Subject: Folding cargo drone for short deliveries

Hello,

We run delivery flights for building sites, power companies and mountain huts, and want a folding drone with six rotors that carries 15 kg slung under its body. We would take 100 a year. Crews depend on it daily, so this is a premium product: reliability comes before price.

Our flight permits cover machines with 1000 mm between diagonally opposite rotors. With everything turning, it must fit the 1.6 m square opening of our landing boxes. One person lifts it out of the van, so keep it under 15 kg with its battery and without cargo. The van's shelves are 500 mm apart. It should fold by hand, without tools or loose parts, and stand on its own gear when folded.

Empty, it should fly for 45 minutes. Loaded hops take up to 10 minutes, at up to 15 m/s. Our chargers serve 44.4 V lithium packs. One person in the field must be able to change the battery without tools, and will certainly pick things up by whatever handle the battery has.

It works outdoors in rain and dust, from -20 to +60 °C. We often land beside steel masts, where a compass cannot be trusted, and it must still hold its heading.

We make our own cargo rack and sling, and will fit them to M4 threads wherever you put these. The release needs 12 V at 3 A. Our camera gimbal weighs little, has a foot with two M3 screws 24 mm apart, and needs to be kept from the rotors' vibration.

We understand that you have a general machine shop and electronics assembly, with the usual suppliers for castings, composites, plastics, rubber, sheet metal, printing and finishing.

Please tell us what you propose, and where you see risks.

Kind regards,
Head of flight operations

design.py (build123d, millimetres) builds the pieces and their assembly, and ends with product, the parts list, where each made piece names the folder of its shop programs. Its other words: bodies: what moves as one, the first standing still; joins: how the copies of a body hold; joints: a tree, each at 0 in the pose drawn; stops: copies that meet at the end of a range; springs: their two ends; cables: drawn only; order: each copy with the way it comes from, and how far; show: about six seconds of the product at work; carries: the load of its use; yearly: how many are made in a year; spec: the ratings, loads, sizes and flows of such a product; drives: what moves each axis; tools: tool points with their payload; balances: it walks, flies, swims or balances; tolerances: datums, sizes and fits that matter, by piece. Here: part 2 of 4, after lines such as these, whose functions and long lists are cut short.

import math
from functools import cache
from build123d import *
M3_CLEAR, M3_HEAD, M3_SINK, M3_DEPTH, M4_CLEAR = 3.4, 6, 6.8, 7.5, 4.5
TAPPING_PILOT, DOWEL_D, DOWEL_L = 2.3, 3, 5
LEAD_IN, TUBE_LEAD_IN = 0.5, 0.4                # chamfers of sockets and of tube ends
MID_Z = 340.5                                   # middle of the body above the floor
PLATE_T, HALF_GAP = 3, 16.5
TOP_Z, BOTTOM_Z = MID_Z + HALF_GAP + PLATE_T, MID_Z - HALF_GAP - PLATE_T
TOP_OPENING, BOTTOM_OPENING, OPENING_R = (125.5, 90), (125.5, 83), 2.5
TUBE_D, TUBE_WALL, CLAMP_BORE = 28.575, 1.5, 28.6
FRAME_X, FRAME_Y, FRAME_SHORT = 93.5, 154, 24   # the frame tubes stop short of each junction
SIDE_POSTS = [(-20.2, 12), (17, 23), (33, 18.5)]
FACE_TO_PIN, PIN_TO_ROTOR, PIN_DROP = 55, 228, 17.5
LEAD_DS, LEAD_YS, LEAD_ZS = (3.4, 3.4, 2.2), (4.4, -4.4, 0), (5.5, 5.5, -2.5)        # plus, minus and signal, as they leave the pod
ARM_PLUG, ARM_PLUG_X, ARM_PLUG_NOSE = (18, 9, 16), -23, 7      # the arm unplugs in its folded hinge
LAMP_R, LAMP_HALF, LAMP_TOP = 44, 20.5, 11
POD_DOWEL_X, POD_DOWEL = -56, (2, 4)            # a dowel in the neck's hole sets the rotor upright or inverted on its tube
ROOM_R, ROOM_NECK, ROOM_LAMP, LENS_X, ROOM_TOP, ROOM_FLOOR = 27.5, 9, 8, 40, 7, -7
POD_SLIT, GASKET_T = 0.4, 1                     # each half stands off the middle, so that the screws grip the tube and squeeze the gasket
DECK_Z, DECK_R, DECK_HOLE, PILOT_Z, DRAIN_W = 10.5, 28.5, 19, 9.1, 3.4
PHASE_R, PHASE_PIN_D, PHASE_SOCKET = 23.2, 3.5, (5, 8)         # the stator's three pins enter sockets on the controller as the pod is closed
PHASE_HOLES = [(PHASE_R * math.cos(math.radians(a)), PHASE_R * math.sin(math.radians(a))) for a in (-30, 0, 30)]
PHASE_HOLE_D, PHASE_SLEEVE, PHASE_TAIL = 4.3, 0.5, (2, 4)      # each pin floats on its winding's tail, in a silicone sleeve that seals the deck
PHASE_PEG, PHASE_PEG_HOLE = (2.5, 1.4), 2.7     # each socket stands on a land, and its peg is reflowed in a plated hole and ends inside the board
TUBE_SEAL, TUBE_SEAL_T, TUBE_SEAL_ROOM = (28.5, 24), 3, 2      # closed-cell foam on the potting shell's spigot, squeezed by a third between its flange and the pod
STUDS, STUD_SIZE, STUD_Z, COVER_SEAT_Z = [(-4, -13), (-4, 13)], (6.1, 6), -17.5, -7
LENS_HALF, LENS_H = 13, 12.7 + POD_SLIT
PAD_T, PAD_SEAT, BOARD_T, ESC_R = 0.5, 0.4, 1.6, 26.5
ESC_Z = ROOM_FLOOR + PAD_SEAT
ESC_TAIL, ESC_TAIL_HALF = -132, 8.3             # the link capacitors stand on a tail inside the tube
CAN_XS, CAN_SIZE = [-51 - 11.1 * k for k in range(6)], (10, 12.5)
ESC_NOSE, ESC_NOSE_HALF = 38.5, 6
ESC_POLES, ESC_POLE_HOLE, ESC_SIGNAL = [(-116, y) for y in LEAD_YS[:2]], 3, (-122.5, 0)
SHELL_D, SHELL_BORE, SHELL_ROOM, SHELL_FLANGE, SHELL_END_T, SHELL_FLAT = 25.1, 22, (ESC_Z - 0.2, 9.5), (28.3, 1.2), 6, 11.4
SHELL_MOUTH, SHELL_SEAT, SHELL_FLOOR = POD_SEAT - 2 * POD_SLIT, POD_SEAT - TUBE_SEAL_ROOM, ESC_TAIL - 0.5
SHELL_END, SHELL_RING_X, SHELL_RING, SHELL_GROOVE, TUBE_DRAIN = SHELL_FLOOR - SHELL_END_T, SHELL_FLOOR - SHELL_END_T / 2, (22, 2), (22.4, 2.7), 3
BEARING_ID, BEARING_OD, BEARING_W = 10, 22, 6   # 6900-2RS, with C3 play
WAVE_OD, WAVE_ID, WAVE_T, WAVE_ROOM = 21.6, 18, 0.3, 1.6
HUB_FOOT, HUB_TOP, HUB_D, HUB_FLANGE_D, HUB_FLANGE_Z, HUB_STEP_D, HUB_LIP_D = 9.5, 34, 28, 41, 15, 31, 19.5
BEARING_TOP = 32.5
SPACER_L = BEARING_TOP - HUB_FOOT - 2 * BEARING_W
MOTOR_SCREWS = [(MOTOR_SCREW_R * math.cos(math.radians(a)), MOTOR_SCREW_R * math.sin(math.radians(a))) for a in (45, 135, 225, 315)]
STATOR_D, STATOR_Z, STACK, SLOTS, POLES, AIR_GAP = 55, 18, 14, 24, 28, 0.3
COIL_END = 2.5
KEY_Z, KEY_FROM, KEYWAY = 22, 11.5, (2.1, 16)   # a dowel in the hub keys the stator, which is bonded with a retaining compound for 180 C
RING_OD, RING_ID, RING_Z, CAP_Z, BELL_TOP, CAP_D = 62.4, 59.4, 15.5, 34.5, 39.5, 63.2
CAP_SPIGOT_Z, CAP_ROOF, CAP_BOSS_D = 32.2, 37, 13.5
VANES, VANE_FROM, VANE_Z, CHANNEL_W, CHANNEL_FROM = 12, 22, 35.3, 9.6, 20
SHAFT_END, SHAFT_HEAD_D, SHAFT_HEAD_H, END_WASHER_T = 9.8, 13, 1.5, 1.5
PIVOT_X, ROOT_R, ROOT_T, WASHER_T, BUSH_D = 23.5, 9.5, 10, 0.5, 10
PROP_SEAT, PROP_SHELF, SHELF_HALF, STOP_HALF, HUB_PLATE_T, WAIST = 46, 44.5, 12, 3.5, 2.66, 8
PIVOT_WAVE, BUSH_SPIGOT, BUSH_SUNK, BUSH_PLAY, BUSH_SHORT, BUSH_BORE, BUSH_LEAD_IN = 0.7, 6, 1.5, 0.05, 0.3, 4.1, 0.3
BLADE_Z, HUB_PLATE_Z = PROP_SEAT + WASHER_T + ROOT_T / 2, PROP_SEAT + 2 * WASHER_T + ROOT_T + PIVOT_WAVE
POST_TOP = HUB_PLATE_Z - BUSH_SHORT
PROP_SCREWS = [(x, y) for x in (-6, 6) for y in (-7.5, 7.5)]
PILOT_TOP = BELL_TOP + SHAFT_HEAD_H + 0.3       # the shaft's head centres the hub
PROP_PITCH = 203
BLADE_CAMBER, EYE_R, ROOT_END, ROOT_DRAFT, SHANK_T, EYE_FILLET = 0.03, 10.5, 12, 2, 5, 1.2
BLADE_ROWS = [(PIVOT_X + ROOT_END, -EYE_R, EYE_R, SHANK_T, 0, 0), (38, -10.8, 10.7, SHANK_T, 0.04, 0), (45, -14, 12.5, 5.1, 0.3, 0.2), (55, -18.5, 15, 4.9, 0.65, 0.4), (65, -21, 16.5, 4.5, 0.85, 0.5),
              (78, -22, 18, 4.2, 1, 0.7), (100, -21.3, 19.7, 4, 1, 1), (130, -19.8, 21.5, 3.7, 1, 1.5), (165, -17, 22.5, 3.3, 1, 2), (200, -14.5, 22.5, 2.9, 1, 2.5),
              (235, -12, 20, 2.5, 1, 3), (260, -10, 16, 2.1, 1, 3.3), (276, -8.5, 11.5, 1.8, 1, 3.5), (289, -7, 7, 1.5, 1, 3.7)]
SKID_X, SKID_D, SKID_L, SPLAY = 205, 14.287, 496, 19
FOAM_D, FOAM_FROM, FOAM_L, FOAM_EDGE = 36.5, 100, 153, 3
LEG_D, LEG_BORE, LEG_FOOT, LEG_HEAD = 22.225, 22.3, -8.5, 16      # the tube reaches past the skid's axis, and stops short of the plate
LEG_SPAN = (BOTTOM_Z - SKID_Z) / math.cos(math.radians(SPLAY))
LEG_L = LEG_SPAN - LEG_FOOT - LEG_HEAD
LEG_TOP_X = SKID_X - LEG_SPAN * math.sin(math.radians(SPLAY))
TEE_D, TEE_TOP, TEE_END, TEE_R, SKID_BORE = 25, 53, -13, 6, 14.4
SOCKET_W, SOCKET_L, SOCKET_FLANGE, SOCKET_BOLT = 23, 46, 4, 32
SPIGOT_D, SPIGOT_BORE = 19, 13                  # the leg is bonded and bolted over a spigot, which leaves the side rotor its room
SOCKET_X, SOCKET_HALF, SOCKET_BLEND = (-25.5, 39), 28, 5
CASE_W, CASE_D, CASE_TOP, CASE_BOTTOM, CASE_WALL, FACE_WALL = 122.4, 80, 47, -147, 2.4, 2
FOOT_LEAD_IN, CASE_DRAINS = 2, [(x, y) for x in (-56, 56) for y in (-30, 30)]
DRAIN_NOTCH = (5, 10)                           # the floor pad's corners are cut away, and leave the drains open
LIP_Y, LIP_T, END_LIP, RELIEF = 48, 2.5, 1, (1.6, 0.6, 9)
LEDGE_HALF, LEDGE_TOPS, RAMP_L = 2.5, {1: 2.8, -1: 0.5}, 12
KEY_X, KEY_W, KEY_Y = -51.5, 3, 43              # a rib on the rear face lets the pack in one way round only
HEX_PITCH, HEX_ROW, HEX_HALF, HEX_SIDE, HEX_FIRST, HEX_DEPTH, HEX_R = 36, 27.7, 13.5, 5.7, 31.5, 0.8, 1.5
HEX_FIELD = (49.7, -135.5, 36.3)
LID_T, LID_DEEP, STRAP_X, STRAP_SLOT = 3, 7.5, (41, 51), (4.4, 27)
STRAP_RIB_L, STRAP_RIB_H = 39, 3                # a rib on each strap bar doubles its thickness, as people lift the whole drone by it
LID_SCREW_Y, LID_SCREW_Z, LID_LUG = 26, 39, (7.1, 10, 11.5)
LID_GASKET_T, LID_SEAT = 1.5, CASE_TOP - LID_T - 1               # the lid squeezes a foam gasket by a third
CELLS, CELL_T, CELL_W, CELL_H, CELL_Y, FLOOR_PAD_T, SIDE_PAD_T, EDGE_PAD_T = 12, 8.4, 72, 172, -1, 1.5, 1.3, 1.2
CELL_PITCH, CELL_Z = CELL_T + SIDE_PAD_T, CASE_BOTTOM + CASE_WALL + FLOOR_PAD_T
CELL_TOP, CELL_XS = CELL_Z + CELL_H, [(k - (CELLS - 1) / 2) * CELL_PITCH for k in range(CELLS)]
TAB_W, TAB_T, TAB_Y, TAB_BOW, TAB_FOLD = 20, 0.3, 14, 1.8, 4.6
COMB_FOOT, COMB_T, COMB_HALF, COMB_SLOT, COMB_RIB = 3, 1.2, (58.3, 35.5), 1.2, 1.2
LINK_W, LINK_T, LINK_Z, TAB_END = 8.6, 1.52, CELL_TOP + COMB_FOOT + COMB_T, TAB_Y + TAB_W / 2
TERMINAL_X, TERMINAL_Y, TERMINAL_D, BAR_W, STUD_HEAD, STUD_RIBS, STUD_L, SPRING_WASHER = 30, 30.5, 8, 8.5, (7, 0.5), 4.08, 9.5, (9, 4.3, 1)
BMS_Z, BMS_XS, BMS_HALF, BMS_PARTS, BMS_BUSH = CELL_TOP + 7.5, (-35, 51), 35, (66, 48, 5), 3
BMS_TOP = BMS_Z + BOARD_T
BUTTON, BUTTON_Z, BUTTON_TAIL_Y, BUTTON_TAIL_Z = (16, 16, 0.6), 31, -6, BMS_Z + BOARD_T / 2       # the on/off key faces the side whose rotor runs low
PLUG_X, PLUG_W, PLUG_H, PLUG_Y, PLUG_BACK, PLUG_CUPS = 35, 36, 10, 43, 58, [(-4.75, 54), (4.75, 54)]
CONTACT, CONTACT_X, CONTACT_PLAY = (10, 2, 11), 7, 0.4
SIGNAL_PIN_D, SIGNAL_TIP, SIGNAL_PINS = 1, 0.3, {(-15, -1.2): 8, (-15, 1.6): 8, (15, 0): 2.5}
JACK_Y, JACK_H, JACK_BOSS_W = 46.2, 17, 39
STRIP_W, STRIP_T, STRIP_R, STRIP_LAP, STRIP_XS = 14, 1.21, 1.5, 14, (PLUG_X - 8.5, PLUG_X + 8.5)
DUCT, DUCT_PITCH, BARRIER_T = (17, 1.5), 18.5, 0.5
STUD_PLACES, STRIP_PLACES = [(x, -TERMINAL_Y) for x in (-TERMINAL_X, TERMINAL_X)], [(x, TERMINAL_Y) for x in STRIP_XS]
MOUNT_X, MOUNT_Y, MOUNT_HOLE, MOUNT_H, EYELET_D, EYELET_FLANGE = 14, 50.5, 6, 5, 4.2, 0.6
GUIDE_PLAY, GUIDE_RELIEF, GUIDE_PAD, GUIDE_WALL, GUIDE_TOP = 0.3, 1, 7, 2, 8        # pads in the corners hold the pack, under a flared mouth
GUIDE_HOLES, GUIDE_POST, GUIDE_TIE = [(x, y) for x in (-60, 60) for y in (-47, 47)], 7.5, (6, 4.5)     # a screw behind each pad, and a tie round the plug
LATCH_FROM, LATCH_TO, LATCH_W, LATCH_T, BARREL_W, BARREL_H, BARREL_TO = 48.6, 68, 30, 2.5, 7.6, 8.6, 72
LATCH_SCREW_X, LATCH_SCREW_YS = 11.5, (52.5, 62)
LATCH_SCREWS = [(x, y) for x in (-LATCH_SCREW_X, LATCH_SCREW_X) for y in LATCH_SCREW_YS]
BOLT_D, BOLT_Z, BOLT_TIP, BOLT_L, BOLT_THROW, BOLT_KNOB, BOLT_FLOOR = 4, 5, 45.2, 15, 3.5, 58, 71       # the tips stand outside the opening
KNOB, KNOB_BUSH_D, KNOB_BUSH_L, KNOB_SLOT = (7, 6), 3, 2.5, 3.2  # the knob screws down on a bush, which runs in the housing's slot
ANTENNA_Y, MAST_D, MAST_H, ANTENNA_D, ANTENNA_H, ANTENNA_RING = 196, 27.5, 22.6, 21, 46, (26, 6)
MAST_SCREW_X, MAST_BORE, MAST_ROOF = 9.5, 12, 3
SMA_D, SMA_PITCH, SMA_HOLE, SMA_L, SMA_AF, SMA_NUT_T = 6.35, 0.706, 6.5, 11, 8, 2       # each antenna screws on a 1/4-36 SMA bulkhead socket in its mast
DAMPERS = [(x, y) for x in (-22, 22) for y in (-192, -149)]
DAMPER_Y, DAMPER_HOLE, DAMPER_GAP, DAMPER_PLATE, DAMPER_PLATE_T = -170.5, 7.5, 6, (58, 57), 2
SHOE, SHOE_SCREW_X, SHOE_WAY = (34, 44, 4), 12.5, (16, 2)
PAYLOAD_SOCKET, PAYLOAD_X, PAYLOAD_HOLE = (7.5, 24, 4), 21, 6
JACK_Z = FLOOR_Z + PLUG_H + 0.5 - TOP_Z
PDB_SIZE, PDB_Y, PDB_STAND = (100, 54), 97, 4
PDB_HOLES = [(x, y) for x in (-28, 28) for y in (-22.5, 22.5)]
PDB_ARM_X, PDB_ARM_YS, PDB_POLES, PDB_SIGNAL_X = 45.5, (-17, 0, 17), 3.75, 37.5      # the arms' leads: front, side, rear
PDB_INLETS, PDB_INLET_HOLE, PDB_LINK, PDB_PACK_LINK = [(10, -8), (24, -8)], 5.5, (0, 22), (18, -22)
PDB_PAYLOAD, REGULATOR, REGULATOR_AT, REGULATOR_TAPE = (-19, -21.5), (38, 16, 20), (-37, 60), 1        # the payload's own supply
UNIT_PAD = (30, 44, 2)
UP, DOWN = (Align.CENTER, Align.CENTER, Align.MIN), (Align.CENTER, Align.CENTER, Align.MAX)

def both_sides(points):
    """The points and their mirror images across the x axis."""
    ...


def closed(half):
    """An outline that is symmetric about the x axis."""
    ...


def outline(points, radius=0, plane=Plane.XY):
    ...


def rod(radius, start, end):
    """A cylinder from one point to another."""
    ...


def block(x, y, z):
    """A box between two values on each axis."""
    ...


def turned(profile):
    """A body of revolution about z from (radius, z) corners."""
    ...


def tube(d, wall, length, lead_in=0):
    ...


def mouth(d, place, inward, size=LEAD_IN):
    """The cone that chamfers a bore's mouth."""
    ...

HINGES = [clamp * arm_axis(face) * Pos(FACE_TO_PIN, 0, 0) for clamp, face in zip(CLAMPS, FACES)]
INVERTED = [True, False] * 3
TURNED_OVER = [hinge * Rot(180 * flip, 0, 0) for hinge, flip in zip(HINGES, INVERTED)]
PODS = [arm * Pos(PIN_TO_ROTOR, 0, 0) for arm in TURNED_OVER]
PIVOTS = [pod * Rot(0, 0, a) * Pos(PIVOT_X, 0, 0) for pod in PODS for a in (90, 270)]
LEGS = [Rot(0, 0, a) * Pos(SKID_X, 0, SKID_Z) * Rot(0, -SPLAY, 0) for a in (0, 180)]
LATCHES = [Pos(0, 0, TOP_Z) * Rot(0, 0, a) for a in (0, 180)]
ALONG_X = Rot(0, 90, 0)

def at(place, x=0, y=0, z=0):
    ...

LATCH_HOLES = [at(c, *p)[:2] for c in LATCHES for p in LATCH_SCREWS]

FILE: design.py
def make_lens():
    with BuildPart() as part:
        with BuildSketch(Plane.XY.offset(-LENS_H)):
            with Locations((LENS_X + 0.1, 0)):
                RectangleRounded(10, 2 * LENS_HALF - 0.2, 1.8, align=(Align.MIN, Align.CENTER))
            Circle(LAMP_R, mode=Mode.INTERSECT)
        extrude(amount=LENS_H - POD_SLIT)
    return part.part


def make_thermal_pad():
    with BuildPart() as part:
        with BuildSketch():
            Circle(ESC_R)
            with Locations(*STUDS):
                Circle(3.5, mode=Mode.SUBTRACT)
        extrude(amount=PAD_T)
    return part.part


def make_esc_board():
    with BuildPart() as part:
        with BuildSketch() as plan:
            Circle(ESC_R)
            Rectangle(-ESC_TAIL, 2 * ESC_TAIL_HALF, align=(Align.MAX, Align.CENTER))
            Rectangle(ESC_NOSE, 2 * ESC_NOSE_HALF, align=(Align.MIN, Align.CENTER))
            fillet(plan.vertices(), 1.2)
            for places, d in ((STUDS, 3.2), (ESC_POLES, ESC_POLE_HOLE), (PHASE_HOLES, PHASE_PEG_HOLE)):
                with Locations(*places):
                    Circle(d / 2, mode=Mode.SUBTRACT)
        extrude(amount=BOARD_T)
    return part.part


def make_phase_socket():
    """Bought: a sprung contact on a solder peg."""
    (d, high), (peg, long), r = PHASE_SOCKET, PHASE_PEG, PHASE_PIN_D / 2
    return turned([(0, -long), (peg / 2 - 0.3, -long), (peg / 2, 0.3 - long), (peg / 2, 0), (d / 2, 0), (d / 2, high), (r + LEAD_IN, high), (r, high - LEAD_IN), (r, 1), (0, 1)])


def shell_room():
    with BuildPart() as part:
        add(rod(SHELL_BORE / 2, (SHELL_FLOOR, 0, 0), (SHELL_MOUTH, 0, 0)))
        add(block((SHELL_FLOOR, SHELL_MOUTH), (-SHELL_BORE, SHELL_BORE), SHELL_ROOM), mode=Mode.INTERSECT)
    return part.part


def make_potting_shell():
    """The board's tail lies on the flat of its bore; the flat outside clears the pod's dowel."""
    r, spigot, (flange, thick), (root, wide) = SHELL_D / 2, TUBE_SEAL[1] / 2, SHELL_FLANGE, SHELL_GROOVE
    groove = [(SHELL_RING_X + s * wide / 2, radius) for s, radius in ((-1, r), (-1, root / 2), (1, root / 2), (1, r))]
    with BuildPart() as part:
        revolve(outline([(SHELL_END, 0), (SHELL_END, r - LEAD_IN), (SHELL_END + LEAD_IN, r), *groove, (SHELL_SEAT - thick, r), (SHELL_SEAT - thick, flange / 2), (SHELL_SEAT, flange / 2),
                         (SHELL_SEAT, spigot), (SHELL_MOUTH, spigot), (SHELL_MOUTH, 0)]), Axis.X)
        add(shell_room(), mode=Mode.SUBTRACT)
        add(block((POD_DOWEL_X - 3, POD_DOWEL_X + 3), (-r, r), (SHELL_FLAT, r)), mode=Mode.SUBTRACT)
        for d, y, z in zip(LEAD_DS, LEAD_YS, LEAD_ZS):
            add(rod(d / 2 + 0.1, (SHELL_END, y, z), (SHELL_FLOOR, y, z)), mode=Mode.SUBTRACT)
    return part.part


def make_potting():
    """Poured round the tail; the room that its parts and leads take is drawn as pockets"""
    (d, high), top = CAN_SIZE, ESC_Z + BOARD_T
    with BuildPart() as part:
        add(shell_room())
        add(block((ESC_TAIL, SHELL_MOUTH), (-ESC_TAIL_HALF, ESC_TAIL_HALF), (SHELL_ROOM[0], top)), mode=Mode.SUBTRACT)
        with Locations(*[(x, 0, top) for x in CAN_XS]):
            Cylinder(d / 2 + 0.2, high + 0.2, align=UP, mode=Mode.SUBTRACT)
            Box(d + 0.6, d + 3.2, 3, align=UP, mode=Mode.SUBTRACT)
        add(block((SHELL_FLOOR, ESC_POLES[0][0] + 2), (-3.4, 3.4), (top, top + 4.6)), mode=Mode.SUBTRACT)
        for y in LEAD_YS[:2]:
            add(block((SHELL_FLOOR, ESC_POLES[0][0] + 2), (y - 1.8, y + 1.8), (top, LEAD_ZS[0] + 1.8)), mode=Mode.SUBTRACT)
    return part.part


# ---------------------------------------------------------------- motors
def make_stator_hub():
    pilot, seat = HUB_D / 2 - 0.02, BEARING_OD / 2
    with BuildPart() as part:
        add(turned([(seat + 0.3, HUB_FOOT), (pilot - 0.3, HUB_FOOT), (pilot, HUB_FOOT + 0.3), (pilot, DECK_Z), (HUB_FLANGE_D / 2, DECK_Z), (HUB_FLANGE_D / 2, HUB_FLANGE_Z), (HUB_STEP_D / 2, HUB_FLANGE_Z),
                    (HUB_STEP_D / 2, STATOR_Z), (pilot, STATOR_Z), (pilot, HUB_TOP - 0.5), (pilot - 0.5, HUB_TOP), (HUB_LIP_D / 2, HUB_TOP), (HUB_LIP_D / 2, BEARING_TOP), (seat, BEARING_TOP), (seat, HUB_FOOT + 0.3)]))
        with Locations(*[(x, y, HUB_FLANGE_Z) for x, y in MOTOR_SCREWS]):
            Hole(1.5, HUB_FLANGE_Z - DECK_Z)
        add(rod(POD_DOWEL[0] / 2, (0, 0, KEY_Z), (-HUB_D, 0, KEY_Z)), mode=Mode.SUBTRACT)
    return part.part


OUTER_SPACER, INNER_SPACER = (21.9, 19.5), (13, 10.2)       # outside and bore


def make_outer_spacer():
    return tube(OUTER_SPACER[0], (OUTER_SPACER[0] - OUTER_SPACER[1]) / 2, SPACER_L - WAVE_ROOM)


def make_inner_spacer():
    return tube(INNER_SPACER[0], (INNER_SPACER[0] - INNER_SPACER[1]) / 2, SPACER_L)


def wave_spring(bore, d, thick, room):
    """Bought: three waves, drawn 0.15 into both of the faces that it presses."""
    rise, angles = (room - thick) / 2 + 0.15, [math.radians(a) for a in range(0, 360, 15)]
    rims = [Edge.make_spline([(r * math.cos(a), r * math.sin(a), rise * math.cos(3 * a) - thick / 2) for a in angles], periodic=True) for r in (bore / 2, d / 2)]
    return Solid.extrude(Face.make_surface_from_curves(*rims), (0, 0, thick))


SHAFT_TAP = 10


def make_motor_shaft():
    r, head, top = BEARING_ID / 2, SHAFT_HEAD_D / 2 - 0.02, BELL_TOP + SHAFT_HEAD_H
    return turned([(0, SHAFT_END + SHAFT_TAP), (2, SHAFT_END + SHAFT_TAP), (2, SHAFT_END), (r - 0.4, SHAFT_END), (r, SHAFT_END + 0.4), (r, BELL_TOP), (head, BELL_TOP), (head, top - 0.3), (head - 0.3, top), (0, top)])


def make_end_washer():
    return tube(CAP_BOSS_D, (CAP_BOSS_D - 4.2) / 2, END_WASHER_T)


CAP_SPIGOT_R, CAP_ROOM_R, CAP_WEB_R, CAP_BORE = RING_ID / 2 - 0.02, 28, 14, BEARING_ID - 0.04       # a press fit on the shaft
CAP_OUTSIDE = [(CAP_SPIGOT_R - 0.3, CAP_SPIGOT_Z), (CAP_SPIGOT_R, CAP_SPIGOT_Z + 0.3), (CAP_SPIGOT_R, CAP_Z), (CAP_D / 2 - 0.6, CAP_Z), (CAP_D / 2 - 0.6, CAP_ROOF + 0.3), (CAP_D / 2, CAP_ROOF + 0.9), (CAP_D / 2, BELL_TOP - 1), (CAP_D / 2 - 1, BELL_TOP)]


def make_bell_cap():
    r = CAP_BORE / 2
    with BuildPart() as part:
        add(turned([*CAP_OUTSIDE, (r + 0.5, BELL_TOP), (r, BELL_TOP - 0.5), (r, BEARING_TOP), (CAP_BOSS_D / 2, BEARING_TOP), (CAP_BOSS_D / 2, CAP_Z), (CAP_WEB_R, CAP_Z), (CAP_WEB_R, CAP_ROOF),
                    (VANE_FROM, CAP_ROOF), (VANE_FROM, VANE_Z), (CAP_ROOM_R, VANE_Z), (CAP_ROOM_R, CAP_SPIGOT_Z)]))
        with BuildSketch(Plane.XY.offset(CAP_SPIGOT_Z)):        # channels between the vanes; they also drain an inverted motor
            with PolarLocations(CAP_D / 2, VANES):
                SlotCenterToCenter(CAP_D - 2 * CHANNEL_FROM, CHANNEL_W)
        extrude(amount=CAP_ROOF - CAP_SPIGOT_Z, mode=Mode.SUBTRACT)
        with Locations(*[(x, y, BELL_TOP) for x, y in PROP_SCREWS]):
            Hole(1.5)
    return part.part


def make_flux_ring():
    return tube(RING_OD, (RING_OD - RING_ID) / 2, CAP_Z - RING_Z)


def make_stator():
    """Bought wound and varnished, with a contact pin on each phase."""
    with BuildPart() as part:
        with BuildSketch():
            Circle(STATOR_D / 2)
            Circle(STATOR_D / 2 - 1, mode=Mode.SUBTRACT)
            with PolarLocations(STATOR_D / 2, SLOTS, 180 / SLOTS):
                Rectangle(4, 1.5, mode=Mode.SUBTRACT)
            Circle(18)
            with PolarLocations(22, SLOTS):
                Rectangle(9.6, 2.4)
            Circle(HUB_D / 2, mode=Mode.SUBTRACT)
            Rectangle(KEYWAY[1], KEYWAY[0], align=(Align.MAX, Align.CENTER), mode=Mode.SUBTRACT)
        extrude(amount=STACK)
        with Locations((0, 0, STACK / 2)), PolarLocations(22.2, SLOTS):
            Box(7.6, 4.4, STACK + 2 * COIL_END)
        r, tip, tail, head = PHASE_PIN_D / 2, ESC_Z + BOARD_T + 1.5 - STATOR_Z, PHASE_TAIL[0] / 2, -COIL_END - PHASE_TAIL[1]
        with Locations(*PHASE_HOLES):
            add(turned([(0, tip), (r - LEAD_IN, tip), (r, tip + LEAD_IN), (r, head), (tail, head), (tail, 0), (0, 0)]))
    return part.part


def make_magnet_ring():
    """Bought: the magnets on their carrier."""
    outer, inner = RING_ID / 2 - 0.03, STATOR_D / 2 + AIR_GAP
    with BuildPart() as part:
        with BuildSketch():
            Circle(outer)
            Circle(inner, mode=Mode.SUBTRACT)
            with PolarLocations(inner, POLES):
                Rectangle(2.6, 1, mode=Mode.SUBTRACT)
        extrude(amount=STACK)
    return part.part


# ---------------------------------------------------------------- propellers
def make_prop_hub():
    with BuildPart() as part:
        with BuildSketch(Plane.XY.offset(BELL_TOP)):
            SlotCenterToCenter(2 * PIVOT_X, 2 * ROOT_R, rotation=90)
        extrude(amount=PROP_SEAT - BELL_TOP)
        add(block((-ROOT_R, ROOT_R), (-SHELF_HALF, SHELF_HALF), (PROP_SHELF, PROP_SEAT)), mode=Mode.SUBTRACT)
        add(block((-ROOT_R, ROOT_R), (-STOP_HALF, STOP_HALF), (PROP_SHELF, POST_TOP)))          # the folded blades' stop
        add(rod(SHAFT_HEAD_D / 2, (0, 0, BELL_TOP), (0, 0, PILOT_TOP)), mode=Mode.SUBTRACT)
        with Locations((0, 0, PROP_SEAT)):
            with Locations(*PROP_SCREWS):
                Hole(M3_CLEAR / 2)
            with Locations((0, -PIVOT_X), (0, PIVOT_X)):
                CounterBoreHole(2, BUSH_D / 2, BUSH_SUNK)
        add([mouth(BUSH_D, (0, y, PROP_SEAT), (0, 0, -1), BUSH_LEAD_IN) for y in (-PIVOT_X, PIVOT_X)], mode=Mode.SUBTRACT)
    return part.part


def make_hub_plate():
    with BuildPart() as part:
        with BuildSketch():
            SlotCenterToCenter(2 * PIVOT_X, 2 * ROOT_R, rotation=90)
            for s in (1, -1):
                add(outline([(s * WAIST / 2, -10), (s * 14, -20), (s * 14, 20), (s * WAIST / 2, 10)], 2), mode=Mode.SUBTRACT)
            with Locations((0, -PIVOT_X), (0, PIVOT_X)):
                Circle(BUSH_SPIGOT / 2, mode=Mode.SUBTRACT)
        extrude(amount=HUB_PLATE_T)
    return part.part


BUSH_STEP = HUB_PLATE_Z - PROP_SEAT + BUSH_SUNK
BUSH_L, BUSH_R, BUSH_TOP_R = BUSH_STEP + HUB_PLATE_T - BUSH_SHORT, (BUSH_D - BUSH_PLAY) / 2, (BUSH_SPIGOT - BUSH_PLAY) / 2


def make_blade_bush():
    c = BUSH_LEAD_IN
    return turned([(BUSH_BORE / 2, 0), (BUSH_R - c, 0), (BUSH_R, c), (BUSH_R, BUSH_STEP), (BUSH_TOP_R, BUSH_STEP), (BUSH_TOP_R, BUSH_L - c), (BUSH_TOP_R - c, BUSH_L), (BUSH_BORE / 2, BUSH_L)])


def blade_skin(row, side):
    """The upper (1) or lower (-1) curve of one section, from the leading to the trailing edge."""
    radius, trail, lead, thick, share, height = row
    slope, chord, points = share * PROP_PITCH / (2 * math.pi * radius), lead - trail, []
    leanness = min(0.6 + 0.2 * share, 0.3 + 1.2 * share)        # the sections fill out toward the neck
    for k in range(13):
        c, s = math.cos(k * math.pi / 12), math.sin(k * math.pi / 12) if 0 < k < 12 else 0
        y = trail + chord * (1 + c) / 2
        half = thick / 2 * s ** leanness * (1 + 0.45 * share * c) / (1 + 0.15 * share)
        points.append((radius - PIVOT_X, y, height + slope * y + share * BLADE_CAMBER * chord * s * s + side * half))
    return Edge.make_spline(points, parameters=list(range(13)))


def blade_root():
    """The blade's first section runs on to the pivot and round it, so that the neck has no step; the eye is blended into it"""
    with BuildPart() as part:
        extrude(Face(Wire([blade_skin(BLADE_ROWS[0], side) for side in (1, -1)])), amount=ROOT_END, dir=(-1, 0, 0))
        revolve(split(part.faces().sort_by(Axis.X)[0], Plane.XZ, Keep.BOTTOM, mode=Mode.PRIVATE), Axis.Z, 180)
        with BuildSketch():
            Circle(ROOT_R)
        extrude(amount=ROOT_T / 2, both=True, taper=ROOT_DRAFT)
        fillet(part.edges(Select.NEW), EYE_FILLET)
    return part.part


# At full speed a blade pulls 2.6 kN, and fast flight leaves 1.5 N m at its eye, once a turn: the root must be free of notches.
# Blades are weighed into pairs, and each rotor is balanced.
@cache
def make_ccw_blade():
    with BuildPart() as part:
        add(Solid.make_loft([Wire([blade_skin(row, 1), blade_skin(row, -1)]) for row in BLADE_ROWS]))
        add(blade_root())
        Hole(BUSH_D / 2, ROOT_T)
    return part.part


def make_cw_blade():
    with BuildPart() as part:
        add(mirror(make_ccw_blade(), Plane.XZ, mode=Mode.PRIVATE))
    return part.part


# ---------------------------------------------------------------- landing gear
SOCKET_LEG = Pos(LEG_TOP_X - FRAME_X, 0, 0) * Rot(0, -SPLAY, 0)         # the leg's axis in its socket

def make_leg_socket():
    half, r = SOCKET_W / 2, SPIGOT_D / 2
    with BuildPart() as part:
        add(SOCKET_LEG * block((-half, half), (-half, half), (-LEG_HEAD, 10)))
        add(block((-50, 50), (-50, 50), (0, 30)), mode=Mode.SUBTRACT)
        extrude(outline(closed([(SOCKET_X[1], SOCKET_HALF), (8, SOCKET_HALF), (SOCKET_X[0], 17)]), 4), SOCKET_FLANGE, dir=(0, 0, -1))
        fillet([e for e in part.edges().filter_by(Axis.Y) if abs(e.center().Z + SOCKET_FLANGE) < 0.01 and abs(e.length - SOCKET_W) < 0.01], SOCKET_BLEND)
        add(SOCKET_LEG * turned([(SPIGOT_BORE / 2, -LEG_HEAD), (r, -LEG_HEAD), (r, LEAD_IN - SOCKET_L), (r - LEAD_IN, -SOCKET_L), (SPIGOT_BORE / 2, -SOCKET_L)]))
        add(rod(2.1, at(SOCKET_LEG, 0, -half, -SOCKET_BOLT), at(SOCKET_LEG, 0, half, -SOCKET_BOLT)), mode=Mode.SUBTRACT)
        with Locations(*both_sides(SIDE_POSTS)):
            Hole(M3_CLEAR / 2, SOCKET_FLANGE)
    return part.part


LEG_BOLT = LEG_SPAN - SOCKET_BOLT - LEG_FOOT


def make_leg():
    """The skid runs through its foot, parallel to the bolt."""
    with BuildPart() as part:
        add(tube(LEG_D, TUBE_WALL, LEG_L, TUBE_LEAD_IN))
        for d, z in ((4.2, LEG_BOLT), (SKID_BORE, -LEG_FOOT)):
            add(rod(d / 2, (0, -LEG_D, z), (0, LEG_D, z)), mode=Mode.SUBTRACT)
    return part.part


def make_skid_tee():
    with BuildPart() as part:
        with Locations((0, 0, TEE_END)):
            Cylinder(TEE_D / 2, TEE_TOP - TEE_END, align=UP)
        fillet(part.edges().sort_by(Axis.Z)[0], TEE_R)
        with Locations((0, 0, TEE_TOP)):
            CounterSinkHole(LEG_BORE / 2, LEG_BORE / 2 + LEAD_IN, TEE_TOP - LEG_FOOT, 90)
        add(rod(SKID_BORE / 2, (0, -TEE_D, 0), (0, TEE_D, 0)), mode=Mode.SUBTRACT)
        add(rod(2.5, (0, 0, TEE_END), (0, 0, 0)), mode=Mode.SUBTRACT)
    return part.part


def make_skid():
    return tube(SKID_D, TUBE_WALL, SKID_L, TUBE_LEAD_IN)


FOAM_BORE, FOAM_DEEP = 14, SKID_L / 2 - FOAM_FROM


def make_skid_sleeve():
    with BuildPart() as part:
        Cylinder(FOAM_D / 2, FOAM_L, align=UP)
        fillet(part.edges().filter_by(GeomType.CIRCLE), FOAM_EDGE)
        Cylinder(FOAM_BORE / 2, FOAM_DEEP, align=UP, mode=Mode.SUBTRACT)
    return part.part


# ---------------------------------------------------------------- battery
INNER_W, INNER_D = CASE_W - 2 * CASE_WALL, CASE_D - 2 * FACE_WALL
LID_W, JACK_TOP, DUCT_Y = CASE_W - 2 * END_LIP - 0.4, JACK_Z + JACK_H, INNER_D / 2 - DUCT[1]
STRIP_Y, STRIP_Z, STRIP_TIP = DUCT_Y + 0.1, JACK_TOP - STRIP_LAP, CELL_Y + TERMINAL_Y - 5
LID_SCREWS = [Pos(s * CASE_W / 2, y, LID_SCREW_Z) * Rot(0, 90 * s, 0) for s in (1, -1) for y in (-LID_SCREW_Y, LID_SCREW_Y)]


def honeycomb():
    half, low, high = HEX_FIELD
    point = HEX_ROW / 2
    with BuildSketch() as field:
        with Locations(*[((k + 0.5 * (row % 2 == 0)) * HEX_PITCH, HEX_FIRST - row * HEX_ROW) for row in range(7) for k in range(-2, 2)]):
            Polygon((HEX_HALF, -HEX_SIDE), (HEX_HALF, HEX_SIDE), (0, point), (-HEX_HALF, HEX_SIDE), (-HEX_HALF, -HEX_SIDE), (0, -point), align=None)
        with Locations((0, (low + high) / 2)):
            Rectangle(2 * half, high - low, mode=Mode.INTERSECT)
        fillet(field.vertices(), HEX_R)
    return field.sketch


def lid_reliefs():
    """The short grooves at the ends of the lid's front and rear edges."""
    (wide, deep, high), x, y = RELIEF, CASE_W / 2 - END_LIP, CASE_D / 2
    return [block((a * x, a * (x - wide)), (b * y, b * (y - deep)), (CASE_TOP - high, CASE_TOP)) for a in (1, -1) for b in (1, -1)]


def make_battery_case():
    w, d = CASE_W / 2, CASE_D / 2
    with BuildPart() as part:
        add(block((-w, w), (-d, d), (CASE_BOTTOM, CASE_TOP)))
        chamfer(part.edges().group_by(Axis.Z)[0], FOOT_LEAD_IN)
        with BuildSketch(Plane.XY.offset(CASE_BOTTOM)):
            RectangleRounded(CASE_W, CASE_D, 1)
        extrude(amount=CASE_TOP - CASE_BOTTOM, mode=Mode.INTERSECT)
        for s in (1, -1):
            extrude(Plane.XZ.offset(s * d) * honeycomb(), HEX_DEPTH, both=True, mode=Mode.SUBTRACT)
        for s in (1, -1):
            for x in ((-w + 1, -LEDGE_HALF), (LEDGE_HALF, w - 1)):          # lips that rest on the top plate
                add(block(x, (s * (d - 1), s * LIP_Y), (0, LIP_T)))
            ledge = [(s * (d - 1), LEDGE_TOPS[s]), (s * LIP_Y, LEDGE_TOPS[s]), (s * LIP_Y, 0), (s * (d - 1), -RAMP_L)]       # its ramp pushes the bolt back
            extrude(outline(ledge, plane=Plane.YZ), LEDGE_HALF, both=True)
        add(block((KEY_X - KEY_W / 2, KEY_X + KEY_W / 2), (d - 1, KEY_Y), (CASE_BOTTOM + FOOT_LEAD_IN, 0)))
        add(block((PLUG_X - JACK_BOSS_W / 2, PLUG_X + JACK_BOSS_W / 2), (d - 1, JACK_Y), (JACK_Z, 0)))
        add(block((-INNER_W / 2, INNER_W / 2), (-INNER_D / 2, DUCT_Y), (CASE_BOTTOM + CASE_WALL, CASE_TOP)), mode=Mode.SUBTRACT)
        add(block((-INNER_W / 2, INNER_W / 2), (0, INNER_D / 2), (CELL_TOP + COMB_FOOT, CASE_TOP)), mode=Mode.SUBTRACT)
        with Locations(*[(PLUG_X + (0.5 - k) * DUCT_PITCH, DUCT_Y + DUCT[1] / 2, CASE_BOTTOM + CASE_WALL) for k in range(6)]):
            Box(*DUCT, CASE_TOP - CASE_BOTTOM, align=UP, mode=Mode.SUBTRACT)
        add(block((PLUG_X - PLUG_W / 2 - 0.1, PLUG_X + PLUG_W / 2 + 0.1), (0, JACK_Y), (JACK_Z - 0.1, JACK_TOP)), mode=Mode.SUBTRACT)
        add(block((END_LIP - w, w - END_LIP), (-d, d), (LID_SEAT, CASE_TOP)), mode=Mode.SUBTRACT)
        add(lid_reliefs(), mode=Mode.SUBTRACT)
        add(block((-w, 0), (BUTTON_TAIL_Y - 1.5, BUTTON_TAIL_Y + 1.5), (BUTTON_TAIL_Z - 0.5, BUTTON_TAIL_Z + 0.5)), mode=Mode.SUBTRACT)
        with Locations(*LID_SCREWS):
            CounterSinkHole(M3_CLEAR / 2, M3_SINK / 2, CASE_WALL, 90)
        with Locations(*[(x, y, CASE_BOTTOM + CASE_WALL) for x, y in CASE_DRAINS]):
            Hole(1.5, CASE_WALL)
    return part.part


def make_battery_lid():
    w, d, under = INNER_W / 2 - 0.2, INNER_D / 2 - 0.2, CASE_TOP - LID_DEEP
    with BuildPart() as part:
        add(block((-LID_W / 2, LID_W / 2), (-CASE_D / 2, CASE_D / 2), (CASE_TOP - LID_T, CASE_TOP)))
        fillet(part.edges().filter_by(Axis.X).group_by(Axis.Z)[-1], 2)
        add(lid_reliefs(), mode=Mode.SUBTRACT)
        add(block((-w, w), (-d, d), (under, CASE_TOP - LID_T)))
        add(block((-36, 36), (2 - d, d - 2), (under, CASE_TOP - LID_T)), mode=Mode.SUBTRACT)
        for s in (1, -1):                       # room for the terminals and the strips
            add(block((LID_LUG[0] - w, w - LID_LUG[0]), (s * (STRAP_SLOT[1] / 2 + 2), s * (d - 2)), (under, CASE_TOP - LID_T)), mode=Mode.SUBTRACT)
            add(block((LID_LUG[0] - w, w - LID_LUG[0]), (s * (d - 2), s * d), (under, CASE_TOP - 2 * LID_T)), mode=Mode.SUBTRACT)
        with Locations((0, 0, CASE_TOP)), GridLocations(2 * w - LID_LUG[0], 2 * LID_SCREW_Y, 2, 2):
            Box(*LID_LUG, align=DOWN)
        for s in (1, -1):                       # a carrying strap passes under each bar, in a pocket that is shut below
            with Locations(*[(s * x, 0, CASE_TOP) for x in STRAP_X]):
                Box(*STRAP_SLOT, LID_T, align=DOWN, mode=Mode.SUBTRACT)
            with Locations((s * sum(STRAP_X) / 2, 0, CASE_TOP - LID_T)):
                Box(STRAP_X[1] - STRAP_X[0] + STRAP_SLOT[0], STRAP_SLOT[1], 3, align=DOWN, mode=Mode.SUBTRACT)
            with Locations((s * sum(STRAP_X) / 2, 0, CASE_TOP)):
                Box(STRAP_X[1] - STRAP_X[0] - STRAP_SLOT[0], STRAP_RIB_L, STRAP_RIB_H, align=UP)
        with Locations(*LID_SCREWS):
            Hole(2, 8.6)
    return part.part


def make_lid_gasket():
    with BuildPart() as part:
        with BuildSketch():
            Rectangle(CASE_W - 2 * END_LIP, CASE_D)
            Rectangle(INNER_W - 0.4, INNER_D - 0.4, mode=Mode.SUBTRACT)
        extrude(amount=LID_GASKET_T)
    return part.part


def make_cell():
    with BuildPart() as part:
        with BuildSketch():
            RectangleRounded(CELL_T, CELL_W, 2)
        extrude(amount=CELL_H)
    return part.part


def make_cell_tab():
    """Bought with its cell; z = 0 on the pouch, and it is folded toward +x."""
    top, r = LINK_Z + LINK_T - CELL_TOP, TAB_T / 2
    spine = [(0, 0), (0, 0.4), (TAB_BOW, COMB_FOOT / 2), (0, COMB_FOOT - 0.4)]
    under = [(x + r, z + rise) for (x, z), rise in zip(spine, (0, -0.08, 0, 0.08))]
    over = [(x - side, z + rise) for (x, z), side, rise in zip(spine, (r, r, 2.5 * r, r), (0, 0.08, 0, -0.08))]
    with BuildPart() as part:
        extrude(outline([*under, (r, top), (TAB_FOLD, top), (TAB_FOLD, top + TAB_T), (-r, top + TAB_T), *over[::-1]], plane=Plane.XZ), TAB_W / 2, both=True)
    return part.part


def make_tab_comb():
    """z = 0 on the cells. It slides under the folded tabs from +y, and a rib under each tooth parts them."""
    (x, y), rib = COMB_HALF, TAB_END + 0.8
    with BuildPart() as part:
        add(block((-x, x), (0.1, y), (COMB_FOOT, COMB_FOOT + COMB_T)))
        with Locations(*[(cell_x, rib / 2, COMB_FOOT) for cell_x in CELL_XS]):
            Box(COMB_SLOT, rib, COMB_T, align=UP, mode=Mode.SUBTRACT)
        with Locations(*[(cell_x + CELL_PITCH / 2, (rib + 0.1) / 2) for cell_x in CELL_XS[:-1]]):
            Box(COMB_RIB, rib - 0.1, COMB_FOOT, align=UP)
        for start in (rib, y - COMB_RIB):
            add(block((-x, x), (start, start + COMB_RIB), (0, COMB_FOOT)))
        add(block((CELL_XS[1], CELL_XS[-2]), (rib, rib + COMB_RIB), (COMB_FOOT, BMS_Z - CELL_TOP)))         # it carries the management board
        with Locations((-TERMINAL_X, TERMINAL_Y), (TERMINAL_X, TERMINAL_Y)):
            Hole(STUD_HEAD[0] / 2 + 0.2)
    return part.part


def make_cell_link():
    with BuildPart() as part:
        with BuildSketch():
            RectangleRounded(LINK_W, TAB_W + 1, 0.8)
        extrude(amount=LINK_T)
    return part.part


def make_end_bar():
    """From the last cell's tab to its stud; the other end of the string takes it turned over."""
    outer, inner, (near, far) = CELL_XS[-1] - (CELL_PITCH - LINK_W) / 2, CELL_XS[-2] + 1.7, (TERMINAL_Y + s * BAR_W / 2 for s in (-1, 1))
    start, end = TAB_Y - TAB_W / 2 - 0.5, TERMINAL_X - BAR_W / 2
    with BuildPart() as part:
        extrude(outline([(inner, start), (outer, start), (outer, far), (end, far), (end, near), (inner, near)], 0.8), LINK_T, dir=(0, 0, 1))
        with Locations((TERMINAL_X, TERMINAL_Y)):
            Hole(2)
    return part.part


def make_terminal_stud():
    d, high = STUD_HEAD
    return turned([(0, -high), (d / 2, -high), (d / 2, 0), (STUD_RIBS / 2, 0), (STUD_RIBS / 2, LINK_T - 0.3), (2, LINK_T), (2, STUD_L - 0.4), (1.6, STUD_L), (0, STUD_L)])


def make_socket_strip(folded=True):
    """It stands straight while the cells go in, and is then folded down on its terminal."""
    y, z, r = STRIP_Y + STRIP_T / 2, BMS_TOP + STRIP_T / 2, STRIP_R + STRIP_T / 2
    top = z - r + math.pi / 2 * r + y - r - STRIP_TIP
    with BuildPart() as part:
        with BuildSketch(Plane.YZ):
            with BuildLine():
                FilletPolyline((y, STRIP_Z), (y, z), (STRIP_TIP, z), radius=r) if folded else Line((y, STRIP_Z), (y, top))
            trace(line_width=STRIP_T)
        extrude(amount=STRIP_W / 2, both=True)
        eye, through = (Vector(0, STRIP_TIP + 5, z), Vector(0, 0, STRIP_T)) if folded else (Vector(0, y, top - 5), Vector(0, STRIP_T, 0))
        add(rod(M4_CLEAR / 2, eye - through, eye + through), mode=Mode.SUBTRACT)
    return part.part


def pad(x, y, thickness):
    with BuildPart() as part:
        Box(x, y, thickness, align=UP)
    return part.part


def make_floor_pad():
    size = CELLS * CELL_PITCH, CELL_W
    with BuildPart() as part:
        with BuildSketch():
            Rectangle(*size)
            with GridLocations(*size, 2, 2):
                Rectangle(*[2 * side for side in DRAIN_NOTCH], mode=Mode.SUBTRACT)
        extrude(amount=FLOOR_PAD_T)
    return part.part


def make_side_pad():
    return pad(CELL_H, CELL_W, SIDE_PAD_T)


def make_edge_pad():
    return pad(CELLS * CELL_PITCH, CELL_H, EDGE_PAD_T)


def make_barrier():
    return pad(INNER_W - 0.6, CELL_H, BARRIER_T)


TOP_PAD = (60, 30, 3.5)


def make_top_pad():
    return pad(*TOP_PAD)


def make_unit_pad():
    return pad(*UNIT_PAD)


def make_bms():
    """Bought: two plain bushes take the string's studs, and two tapped ones the socket's strips."""
    with BuildPart() as part:
        add(block(BMS_XS, (-BMS_HALF, BMS_HALF), (0, BOARD_T)))
        Box(*BMS_PARTS, align=UP)
        for places, long, bore in ((STUD_PLACES, BMS_Z - LINK_Z - LINK_T, M4_CLEAR), (STRIP_PLACES, BMS_BUSH, 4)):
            with Locations(*places):
                Cylinder(TERMINAL_D / 2, long, align=DOWN)
                Hole(bore / 2)
    return part.part


def make_battery_socket():
    """Bought: its sprung contacts lie deep in two slots, and their solder lands on its back."""
    wide, thick, deep = CONTACT
    with BuildPart() as part:
        add(block((-PLUG_W / 2, PLUG_W / 2), (STRIP_Y + STRIP_T, JACK_Y), (0, JACK_H)))
        with Locations((-CONTACT_X, PLUG_Y), (CONTACT_X, PLUG_Y)):
            Box(wide + 2 * CONTACT_PLAY, thick + 2 * CONTACT_PLAY, deep + 1, align=UP, mode=Mode.SUBTRACT)
        for (x, y), long in SIGNAL_PINS.items():
            add(rod(SIGNAL_PIN_D / 2 + CONTACT_PLAY, (x, PLUG_Y + y, 0), (x, PLUG_Y + y, long + 1)), mode=Mode.SUBTRACT)
        chamfer([edge for wire in part.faces().sort_by(Axis.Z)[0].inner_wires() for edge in wire.edges()], CONTACT_PLAY)
    return part.part


def make_battery_plug():
    """Bought: two blades, two shorter pins for CAN, and the shortest for enable."""
    r, half = SIGNAL_PIN_D / 2, PLUG_W / 2
    with BuildPart() as part:
        with Locations((-CONTACT_X, PLUG_Y, PLUG_H), (CONTACT_X, PLUG_Y, PLUG_H)):
            Box(*CONTACT, align=UP)
        chamfer(part.edges().group_by(Axis.Z)[-1], 0.7)
        for (x, y), long in SIGNAL_PINS.items():
            add(Pos(x, PLUG_Y + y, PLUG_H) * turned([(0, 0), (r, 0), (r, long - SIGNAL_TIP), (r - SIGNAL_TIP, long), (0, long)]))
        add(block((-half, half), (PLUG_Y - 2.2, PLUG_Y + 2.6), (0, PLUG_H)))
        add(block((4.5 - MOUNT_X, MOUNT_X - 4.5), (PLUG_Y, PLUG_BACK), (0, PLUG_H)))
        add(block((-half - 1, half + 1), (PLUG_Y, MOUNT_Y + 5), (1, MOUNT_H - 1)))
        with Locations((-MOUNT_X, MOUNT_Y), (MOUNT_X, MOUNT_Y)):
            Hole(MOUNT_HOLE / 2, MOUNT_H)
    return part.part


def make_plug_grommet():
    bore, neck = EYELET_D / 2, MOUNT_HOLE / 2
    return turned([(bore, 0), (neck + 1, 0), (neck + 1, 1), (neck, 1), (neck, MOUNT_H - 1), (neck + 1, MOUNT_H - 1), (neck + 1, MOUNT_H), (bore, MOUNT_H)])


def make_plug_eyelet():
    return turned([(1.6, 0), (EYELET_D / 2, 0), (EYELET_D / 2, MOUNT_H), (3.5, MOUNT_H), (3.5, MOUNT_H + EYELET_FLANGE), (1.6, MOUNT_H + EYELET_FLANGE)])


def flared(low, high, radius):
    """A rounded box between the plates, which widens from GUIDE_TOP up."""
    foot, neck, rim = (outline(closed([(x / 2, y / 2), (-x / 2, y / 2)]), radius, Plane.XY.offset(z)) for (x, y), z in ((low, -HALF_GAP), (low, GUIDE_TOP), (high, HALF_GAP)))
    with BuildPart() as part:
        extrude(foot, HALF_GAP + GUIDE_TOP, dir=(0, 0, 1))
        loft([neck, rim], ruled=True)
    return part.part


def make_battery_guide():
    """Between the plates; z = 0 in the middle of the body."""
    w, d, wall, (near, far) = CASE_W + 2 * GUIDE_PLAY, CASE_D + 2 * GUIDE_PLAY, GUIDE_RELIEF + GUIDE_WALL, LATCH_SCREW_YS
    key, high = KEY_W / 2 + 2 * GUIDE_PLAY, (-HALF_GAP, HALF_GAP)
    with BuildPart() as part:
        add(flared((w + 2 * wall, d + 2 * wall), [size + 2 * GUIDE_WALL for size in TOP_OPENING], 3))
        with BuildSketch(Plane.XY.offset(-HALF_GAP)):
            with GridLocations(2 * LATCH_SCREW_X, near + far, 2, 2):
                SlotCenterToCenter(far - near, GUIDE_POST, rotation=90)
            with GridLocations(2 * LATCH_SCREW_X, 0, 2, 1):
                Rectangle(3, 2 * near)
        extrude(amount=2 * HALF_GAP)
        with BuildSketch(Plane.XY.offset(-HALF_GAP)):
            for x, y in GUIDE_HOLES:
                SlotCenterPoint((x, math.copysign(d / 2, y)), (x, y), GUIDE_POST)
        extrude(amount=HALF_GAP + GUIDE_TOP)
        with BuildSketch(Plane.XY.offset(-HALF_GAP)):
            x, y = GUIDE_HOLES[-1]
            behind = PLUG_BACK + 2 * GUIDE_RELIEF + GUIDE_TIE[0] / 2
            with BuildLine():
                FilletPolyline((x, y), (x, behind), (LATCH_SCREW_X, behind), radius=GUIDE_TIE[0])
            trace(line_width=GUIDE_TIE[0])
        extrude(amount=GUIDE_TIE[1])
        add(block((KEY_X - key - GUIDE_WALL, KEY_X + key + GUIDE_WALL), (0, KEY_Y + 2 * GUIDE_PLAY + GUIDE_WALL), high))
        add(flared((w, d), TOP_OPENING, 1), mode=Mode.SUBTRACT)
        Box(w + 2 * GUIDE_RELIEF, d - 2 * GUIDE_PAD, 2 * HALF_GAP, mode=Mode.SUBTRACT)
        Box(w - 2 * GUIDE_PAD, d + 2 * GUIDE_RELIEF, 2 * HALF_GAP, mode=Mode.SUBTRACT)
        add(block((KEY_X - key, KEY_X + key), (0, KEY_Y + 2 * GUIDE_PLAY), high), mode=Mode.SUBTRACT)
        add(block((-LEDGE_HALF - 1, LEDGE_HALF + 1), (-LIP_Y, LIP_Y), (GUIDE_TOP, HALF_GAP)), mode=Mode.SUBTRACT)
        add(block((PLUG_X - JACK_BOSS_W / 2 - 0.6, PLUG_X + JACK_BOSS_W / 2 + 0.6), (0, LIP_Y), high), mode=Mode.SUBTRACT)
        with Locations(*[(x, y, HALF_GAP) for x, y in LATCH_HOLES]):
            Hole(TAPPING_PILOT / 2, HALF_GAP)
        with Locations(*[(x, y, 0) for x, y in GUIDE_HOLES]):
            Hole(TAPPING_PILOT / 2, HALF_GAP)
    return part.part


def make_latch_housing():
    with BuildPart() as part:
        with BuildSketch():
            with Locations((0, (LATCH_FROM + LATCH_TO) / 2)):
                RectangleRounded(LATCH_W, LATCH_TO - LATCH_FROM, 2)
            with Locations(*LATCH_SCREWS):
                Circle(1.6, mode=Mode.SUBTRACT)
        extrude(amount=LATCH_T)
        add(block((-BARREL_W / 2, BARREL_W / 2), (LATCH_FROM, BARREL_TO), (0, BARREL_H)))
        chamfer(part.edges().filter_by(Axis.Y).group_by(Axis.Z)[-1], 1.5)
        add(rod(BOLT_D / 2 + 0.05, (0, LATCH_FROM, BOLT_Z), (0, BOLT_FLOOR, BOLT_Z)), mode=Mode.SUBTRACT)
        with BuildSketch(Plane.XY.offset(BOLT_Z)):
            with Locations((0, BOLT_KNOB + BOLT_THROW / 2)):
                SlotOverall(BOLT_THROW + KNOB_BUSH_D, KNOB_SLOT, rotation=90)
        extrude(amount=5, mode=Mode.SUBTRACT)
    return part.part


def make_latch_bolt():
    r = BOLT_D / 2
    with BuildPart() as part:
        add(turned([(0, 0), (r - 0.8, 0), (r, 0.8), (r, BOLT_L), (0, BOLT_L)]))
        add(rod(1, (0, -r, BOLT_KNOB - BOLT_TIP), (0, r, BOLT_KNOB - BOLT_TIP)), mode=Mode.SUBTRACT)
    return part.part


def make_latch_knob():
    """Bought: a knurled M2 thumb screw."""
    d, high = KNOB
    with BuildPart() as part:
        add(turned([(0, -6), (0.8, -6), (1, -5.8), (1, 0), (d / 2, 0), (d / 2, high - 0.5), (d / 2 - 0.5, high), (0, high)]))
        with PolarLocations(d / 2 + 0.2, 16):
            Cylinder(0.45, high, align=UP, mode=Mode.SUBTRACT)
    return part.part


SPRING_OD, SPRING_WIRE, SPRING_L = 3.7, 0.4, BOLT_FLOOR - BOLT_TIP - BOLT_L


def make_latch_spring():
    return tube(SPRING_OD, SPRING_WIRE, SPRING_L)


# ---------------------------------------------------------------- antennas, gimbal mount, avionics
def make_antenna_mast():
    with BuildPart() as part:
        add(turned([(MAST_BORE / 2, 0), (MAST_D / 2, 0), (MAST_D / 2, MAST_H - 0.6), (MAST_D / 2 - 0.6, MAST_H), (SMA_HOLE / 2, MAST_H), (SMA_HOLE / 2, MAST_H - MAST_ROOF), (MAST_BORE / 2, MAST_H - MAST_ROOF)]))
        for x in (-MAST_SCREW_X, MAST_SCREW_X):
            add(rod(1.5, (x, 0, 0), (x, 0, M3_DEPTH)), mode=Mode.SUBTRACT)
    return part.part


def make_antenna():
    """Bought: its foot seats on the mast, over the socket's nut."""
    (ring, high), r, deep, recess = ANTENNA_RING, ANTENNA_D / 2, SMA_L - MAST_ROOF + 0.5, SMA_NUT_T + 0.3
    return turned([(0, deep), (SMA_D / 2, deep), (SMA_D / 2, recess), (MAST_BORE / 2, recess), (MAST_BORE / 2, 0), (ring / 2, 0), (ring / 2, high), (r, high), (r, ANTENNA_H - 0.6), (r - 0.6, ANTENNA_H), (0, ANTENNA_H)])


def make_antenna_socket():
    """Bought, on its coaxial lead; z = 0 on its flange."""
    with BuildPart() as part:
        add(turned([(0, -8), (2, -8), (2, 0), (SMA_D / 2, 0), (SMA_D / 2, SMA_L), (2.3, SMA_L), (2.3, SMA_L - 2), (0, SMA_L - 2)]))
        with BuildSketch():
            RegularPolygon(SMA_AF / 2, 6, major_radius=False)
        extrude(amount=-SMA_NUT_T)
    return part.part


def make_damper():
    """Bought; z = 0 on the damper plate's underside."""
    neck, low, high = DAMPER_HOLE / 2, DAMPER_PLATE_T, DAMPER_PLATE_T + DAMPER_GAP
    top = high + PLATE_T
    return turned([(2, -1.3), (5.2, -1.3), (5.2, 0), (neck, 0), (neck, low), (5, low), (6.5, low + 1.8), (6.5, high - 1.8), (5, high), (neck, high), (neck, top), (5.2, top), (5.2, top + 1.3), (2, top + 1.3)])


def make_damper_plate():
    with BuildPart() as part:
        with BuildSketch():
            RectangleRounded(*DAMPER_PLATE, 7)
            with Locations(*[(x, y - DAMPER_Y) for x, y in DAMPERS]):
                Circle(DAMPER_HOLE / 2, mode=Mode.SUBTRACT)
            with Locations((-SHOE_SCREW_X, 0), (SHOE_SCREW_X, 0)):
                Circle(M3_CLEAR / 2, mode=Mode.SUBTRACT)
            with Locations((PAYLOAD_X, 0)):
                Circle(PAYLOAD_HOLE / 2, mode=Mode.SUBTRACT)
        extrude(amount=DAMPER_PLATE_T)
    return part.part


def make_payload_socket():
    """Bought: 12 V at 3 A, control and video for the gimbal or the rack, and the flight controller's USB."""
    wide, long, high = PAYLOAD_SOCKET
    with BuildPart() as part:
        with BuildSketch():
            RectangleRounded(wide, long, 2)
        extrude(amount=-high)
        with BuildSketch(Plane.XY.offset(-high)):
            Trapezoid(long - 5, wide - 3, 75, rotation=90)
        extrude(amount=high - 1, mode=Mode.SUBTRACT)
    return part.part


SHOE_TAPS = [(-SHOE_SCREW_X, 0), (SHOE_SCREW_X, 0), (0, -12), (0, 12)]


def make_gimbal_shoe():
    """The camera gimbal's foot sits in the pocket, on two M3 screws."""
    with BuildPart() as part:
        with BuildSketch():
            RectangleRounded(SHOE[0] - 1, SHOE[1], 3)
        extrude(amount=-SHOE[2])
        with BuildSketch(Plane.XY.offset(-SHOE[2])):
            RectangleRounded(SHOE_WAY[0], 36, 3.5)
        extrude(amount=SHOE_WAY[1] / 2, mode=Mode.SUBTRACT)
        with Locations(*SHOE_TAPS):
            Hole(1.5)
    return part.part


def make_power_board():
    with BuildPart() as part:
        with BuildSketch():
            RectangleRounded(*PDB_SIZE, 3)
            arm_holes = [(s * PDB_ARM_X, y + pole) for s in (1, -1) for y in PDB_ARM_YS for pole in (PDB_POLES, -PDB_POLES)]
            for places, d in ((PDB_HOLES, 3.2), (PDB_INLETS, PDB_INLET_HOLE), (arm_holes, 3)):
                with Locations(*places):
                    Circle(d / 2, mode=Mode.SUBTRACT)
        extrude(amount=BOARD_T)
    return part.part


def make_regulator_pad():
    return pad(*REGULATOR[:2], REGULATOR_TAPE)


def make_payload_regulator():
    """Bought, potted, with flying leads."""
    with BuildPart() as part:
        with BuildSketch():
            RectangleRounded(*REGULATOR[:2], 2)
        extrude(amount=REGULATOR[2])
    return part.part


def cased_unit(x, y, z, sockets=3):
    """A bought unit, with a row of sockets at each end."""
    with BuildPart() as part:
        with BuildSketch():
            RectangleRounded(x, y, 3)
        extrude(amount=z)
        with Locations((0, 0, z / 2)), GridLocations(9, y, sockets, 2):
            Box(7, 1, 4, mode=Mode.SUBTRACT)
    return part.part


# ---------------------------------------------------------------- standard parts
def screw(head, d, length, key, depth):
    """head: its outline from the shank up to the top face; the key's socket is sunk from there."""
    with BuildPart() as part:
        add(turned([(0, -length), (d * 0.38, -length), (d / 2, d * 0.12 - length), *head, (0, head[-1][1])]))
        with BuildSketch(Plane.XY.offset(head[-1][1])):
            RegularPolygon(key / 2, 6, major_radius=False)
        extrude(amount=-depth, mode=Mode.SUBTRACT)
    return part.part


@cache
def cap_screw(d, length):
    head, key = {3: (5.5, 2.5), 4: (7, 3)}[d]
    return screw([(d / 2, 0), (head / 2, 0), (head / 2, 0.9 * d), (head * 0.45, d)], d, length, key, 0.55 * d)


@cache
def button_screw(d, length):
    r = 0.95 * d
    return screw([(d / 2, 0), (r, 0), (r, 0.08 * d), (0.91 * r, 0.22 * d), (0.42 * r, 0.55 * d)], d, length, d / 2 + 0.5, 0.33 * d)


@cache
def sunk_screw(length):
    return screw([(1.5, -1.86), (3.36, 0)], 3, length, 2, 1.3)


def tapping_screw(length, d=2.9):
    head, high, key = {2.2: (4.2, 1.8, 1.3), 2.9: (5.5, 2.4, 2)}[d]
    return screw([(d / 2, 0), (head / 2, 0), (head / 2, 0.55 * high), (head / 3, high)], d, length, key, high / 2)


def hex_nut(d, flats, high):
    with BuildPart() as part:
        with BuildSketch():
            RegularPolygon(flats / 2, 6, major_radius=False)
            Circle(d / 2, mode=Mode.SUBTRACT)
        extrude(amount=high)
    return part.part


def lock_nut(d):
    flats, high = {3: (5.5, 2.4), 4: (7, 3.2)}[d]
    with BuildPart() as part:
        with BuildSketch():
            RegularPolygon(flats / 2, 6, major_radius=False)
        extrude(amount=high)
        Cylinder(flats / 2 - 0.2, d + 1, align=UP)
        Hole(d / 2)
    return part.part


def threaded_insert():
    return turned([(1.5, 0), (2, 0), (2, -4), (1.5, -4)])


def dowel_pin(d, length):
    r, c = d / 2, d / 10
    return turned([(0, 0), (r - c, 0), (r, c), (r, length - c), (r - c, length), (0, length)])


def o_ring(bore, cord):
    with BuildPart() as part:
        Torus((bore + cord) / 2, cord / 2)
    return part.part


def on(places, points, z, turn=0):
    """Each point on each place, at height z; turn 180 for a screw that goes in from below."""
    return [place * Pos(x, y, z) * Rot(turn, 0, 0) for place in places for x, y in points]


HOME, PACK = [Pos(0, 0, 0)], Pos(0, 0, TOP_Z)
PIN_PLACES = [hinge * Pos(0, 0, -PIN_DROP) * Rot(90, 0, 0) for hinge in HINGES]
LONG_PLACES = [Pos(s * FRAME_X, 0, MID_Z) * Rot(0, a, 0) * Rot(90, 0, 0) for s, a in ((1, 0), (-1, 180))]
PLUG_PLACES = [arm * Rot(180, 0, 0) * ALONG_X for arm in TURNED_OVER]
BEARING_PLACES = [pod * Pos(0, 0, z) for pod in PODS for z in (BEARING_TOP - BEARING_W, HUB_FOOT)]
BLADE_PLACES = [pivot * Pos(0, 0, BLADE_Z) * Rot(180 * INVERTED[k // 2], 0, 0) for k, pivot in enumerate(PIVOTS)]
BOLT_PLACES = [latch * Pos(0, BOLT_TIP, BOLT_Z) * Rot(-90, 0, 0) for latch in LATCHES]
LEG_BOLTS = [leg * Pos(0, 0, LEG_SPAN - SOCKET_BOLT) * Rot(90, 0, 0) for leg in LEGS]
HOOD_PLACES = [hinge * Pos(ARM_PLUG_X, 0, 0) * ALONG_X for hinge in HINGES]
STACK_AT = PACK * Pos(0, CELL_Y, 0)
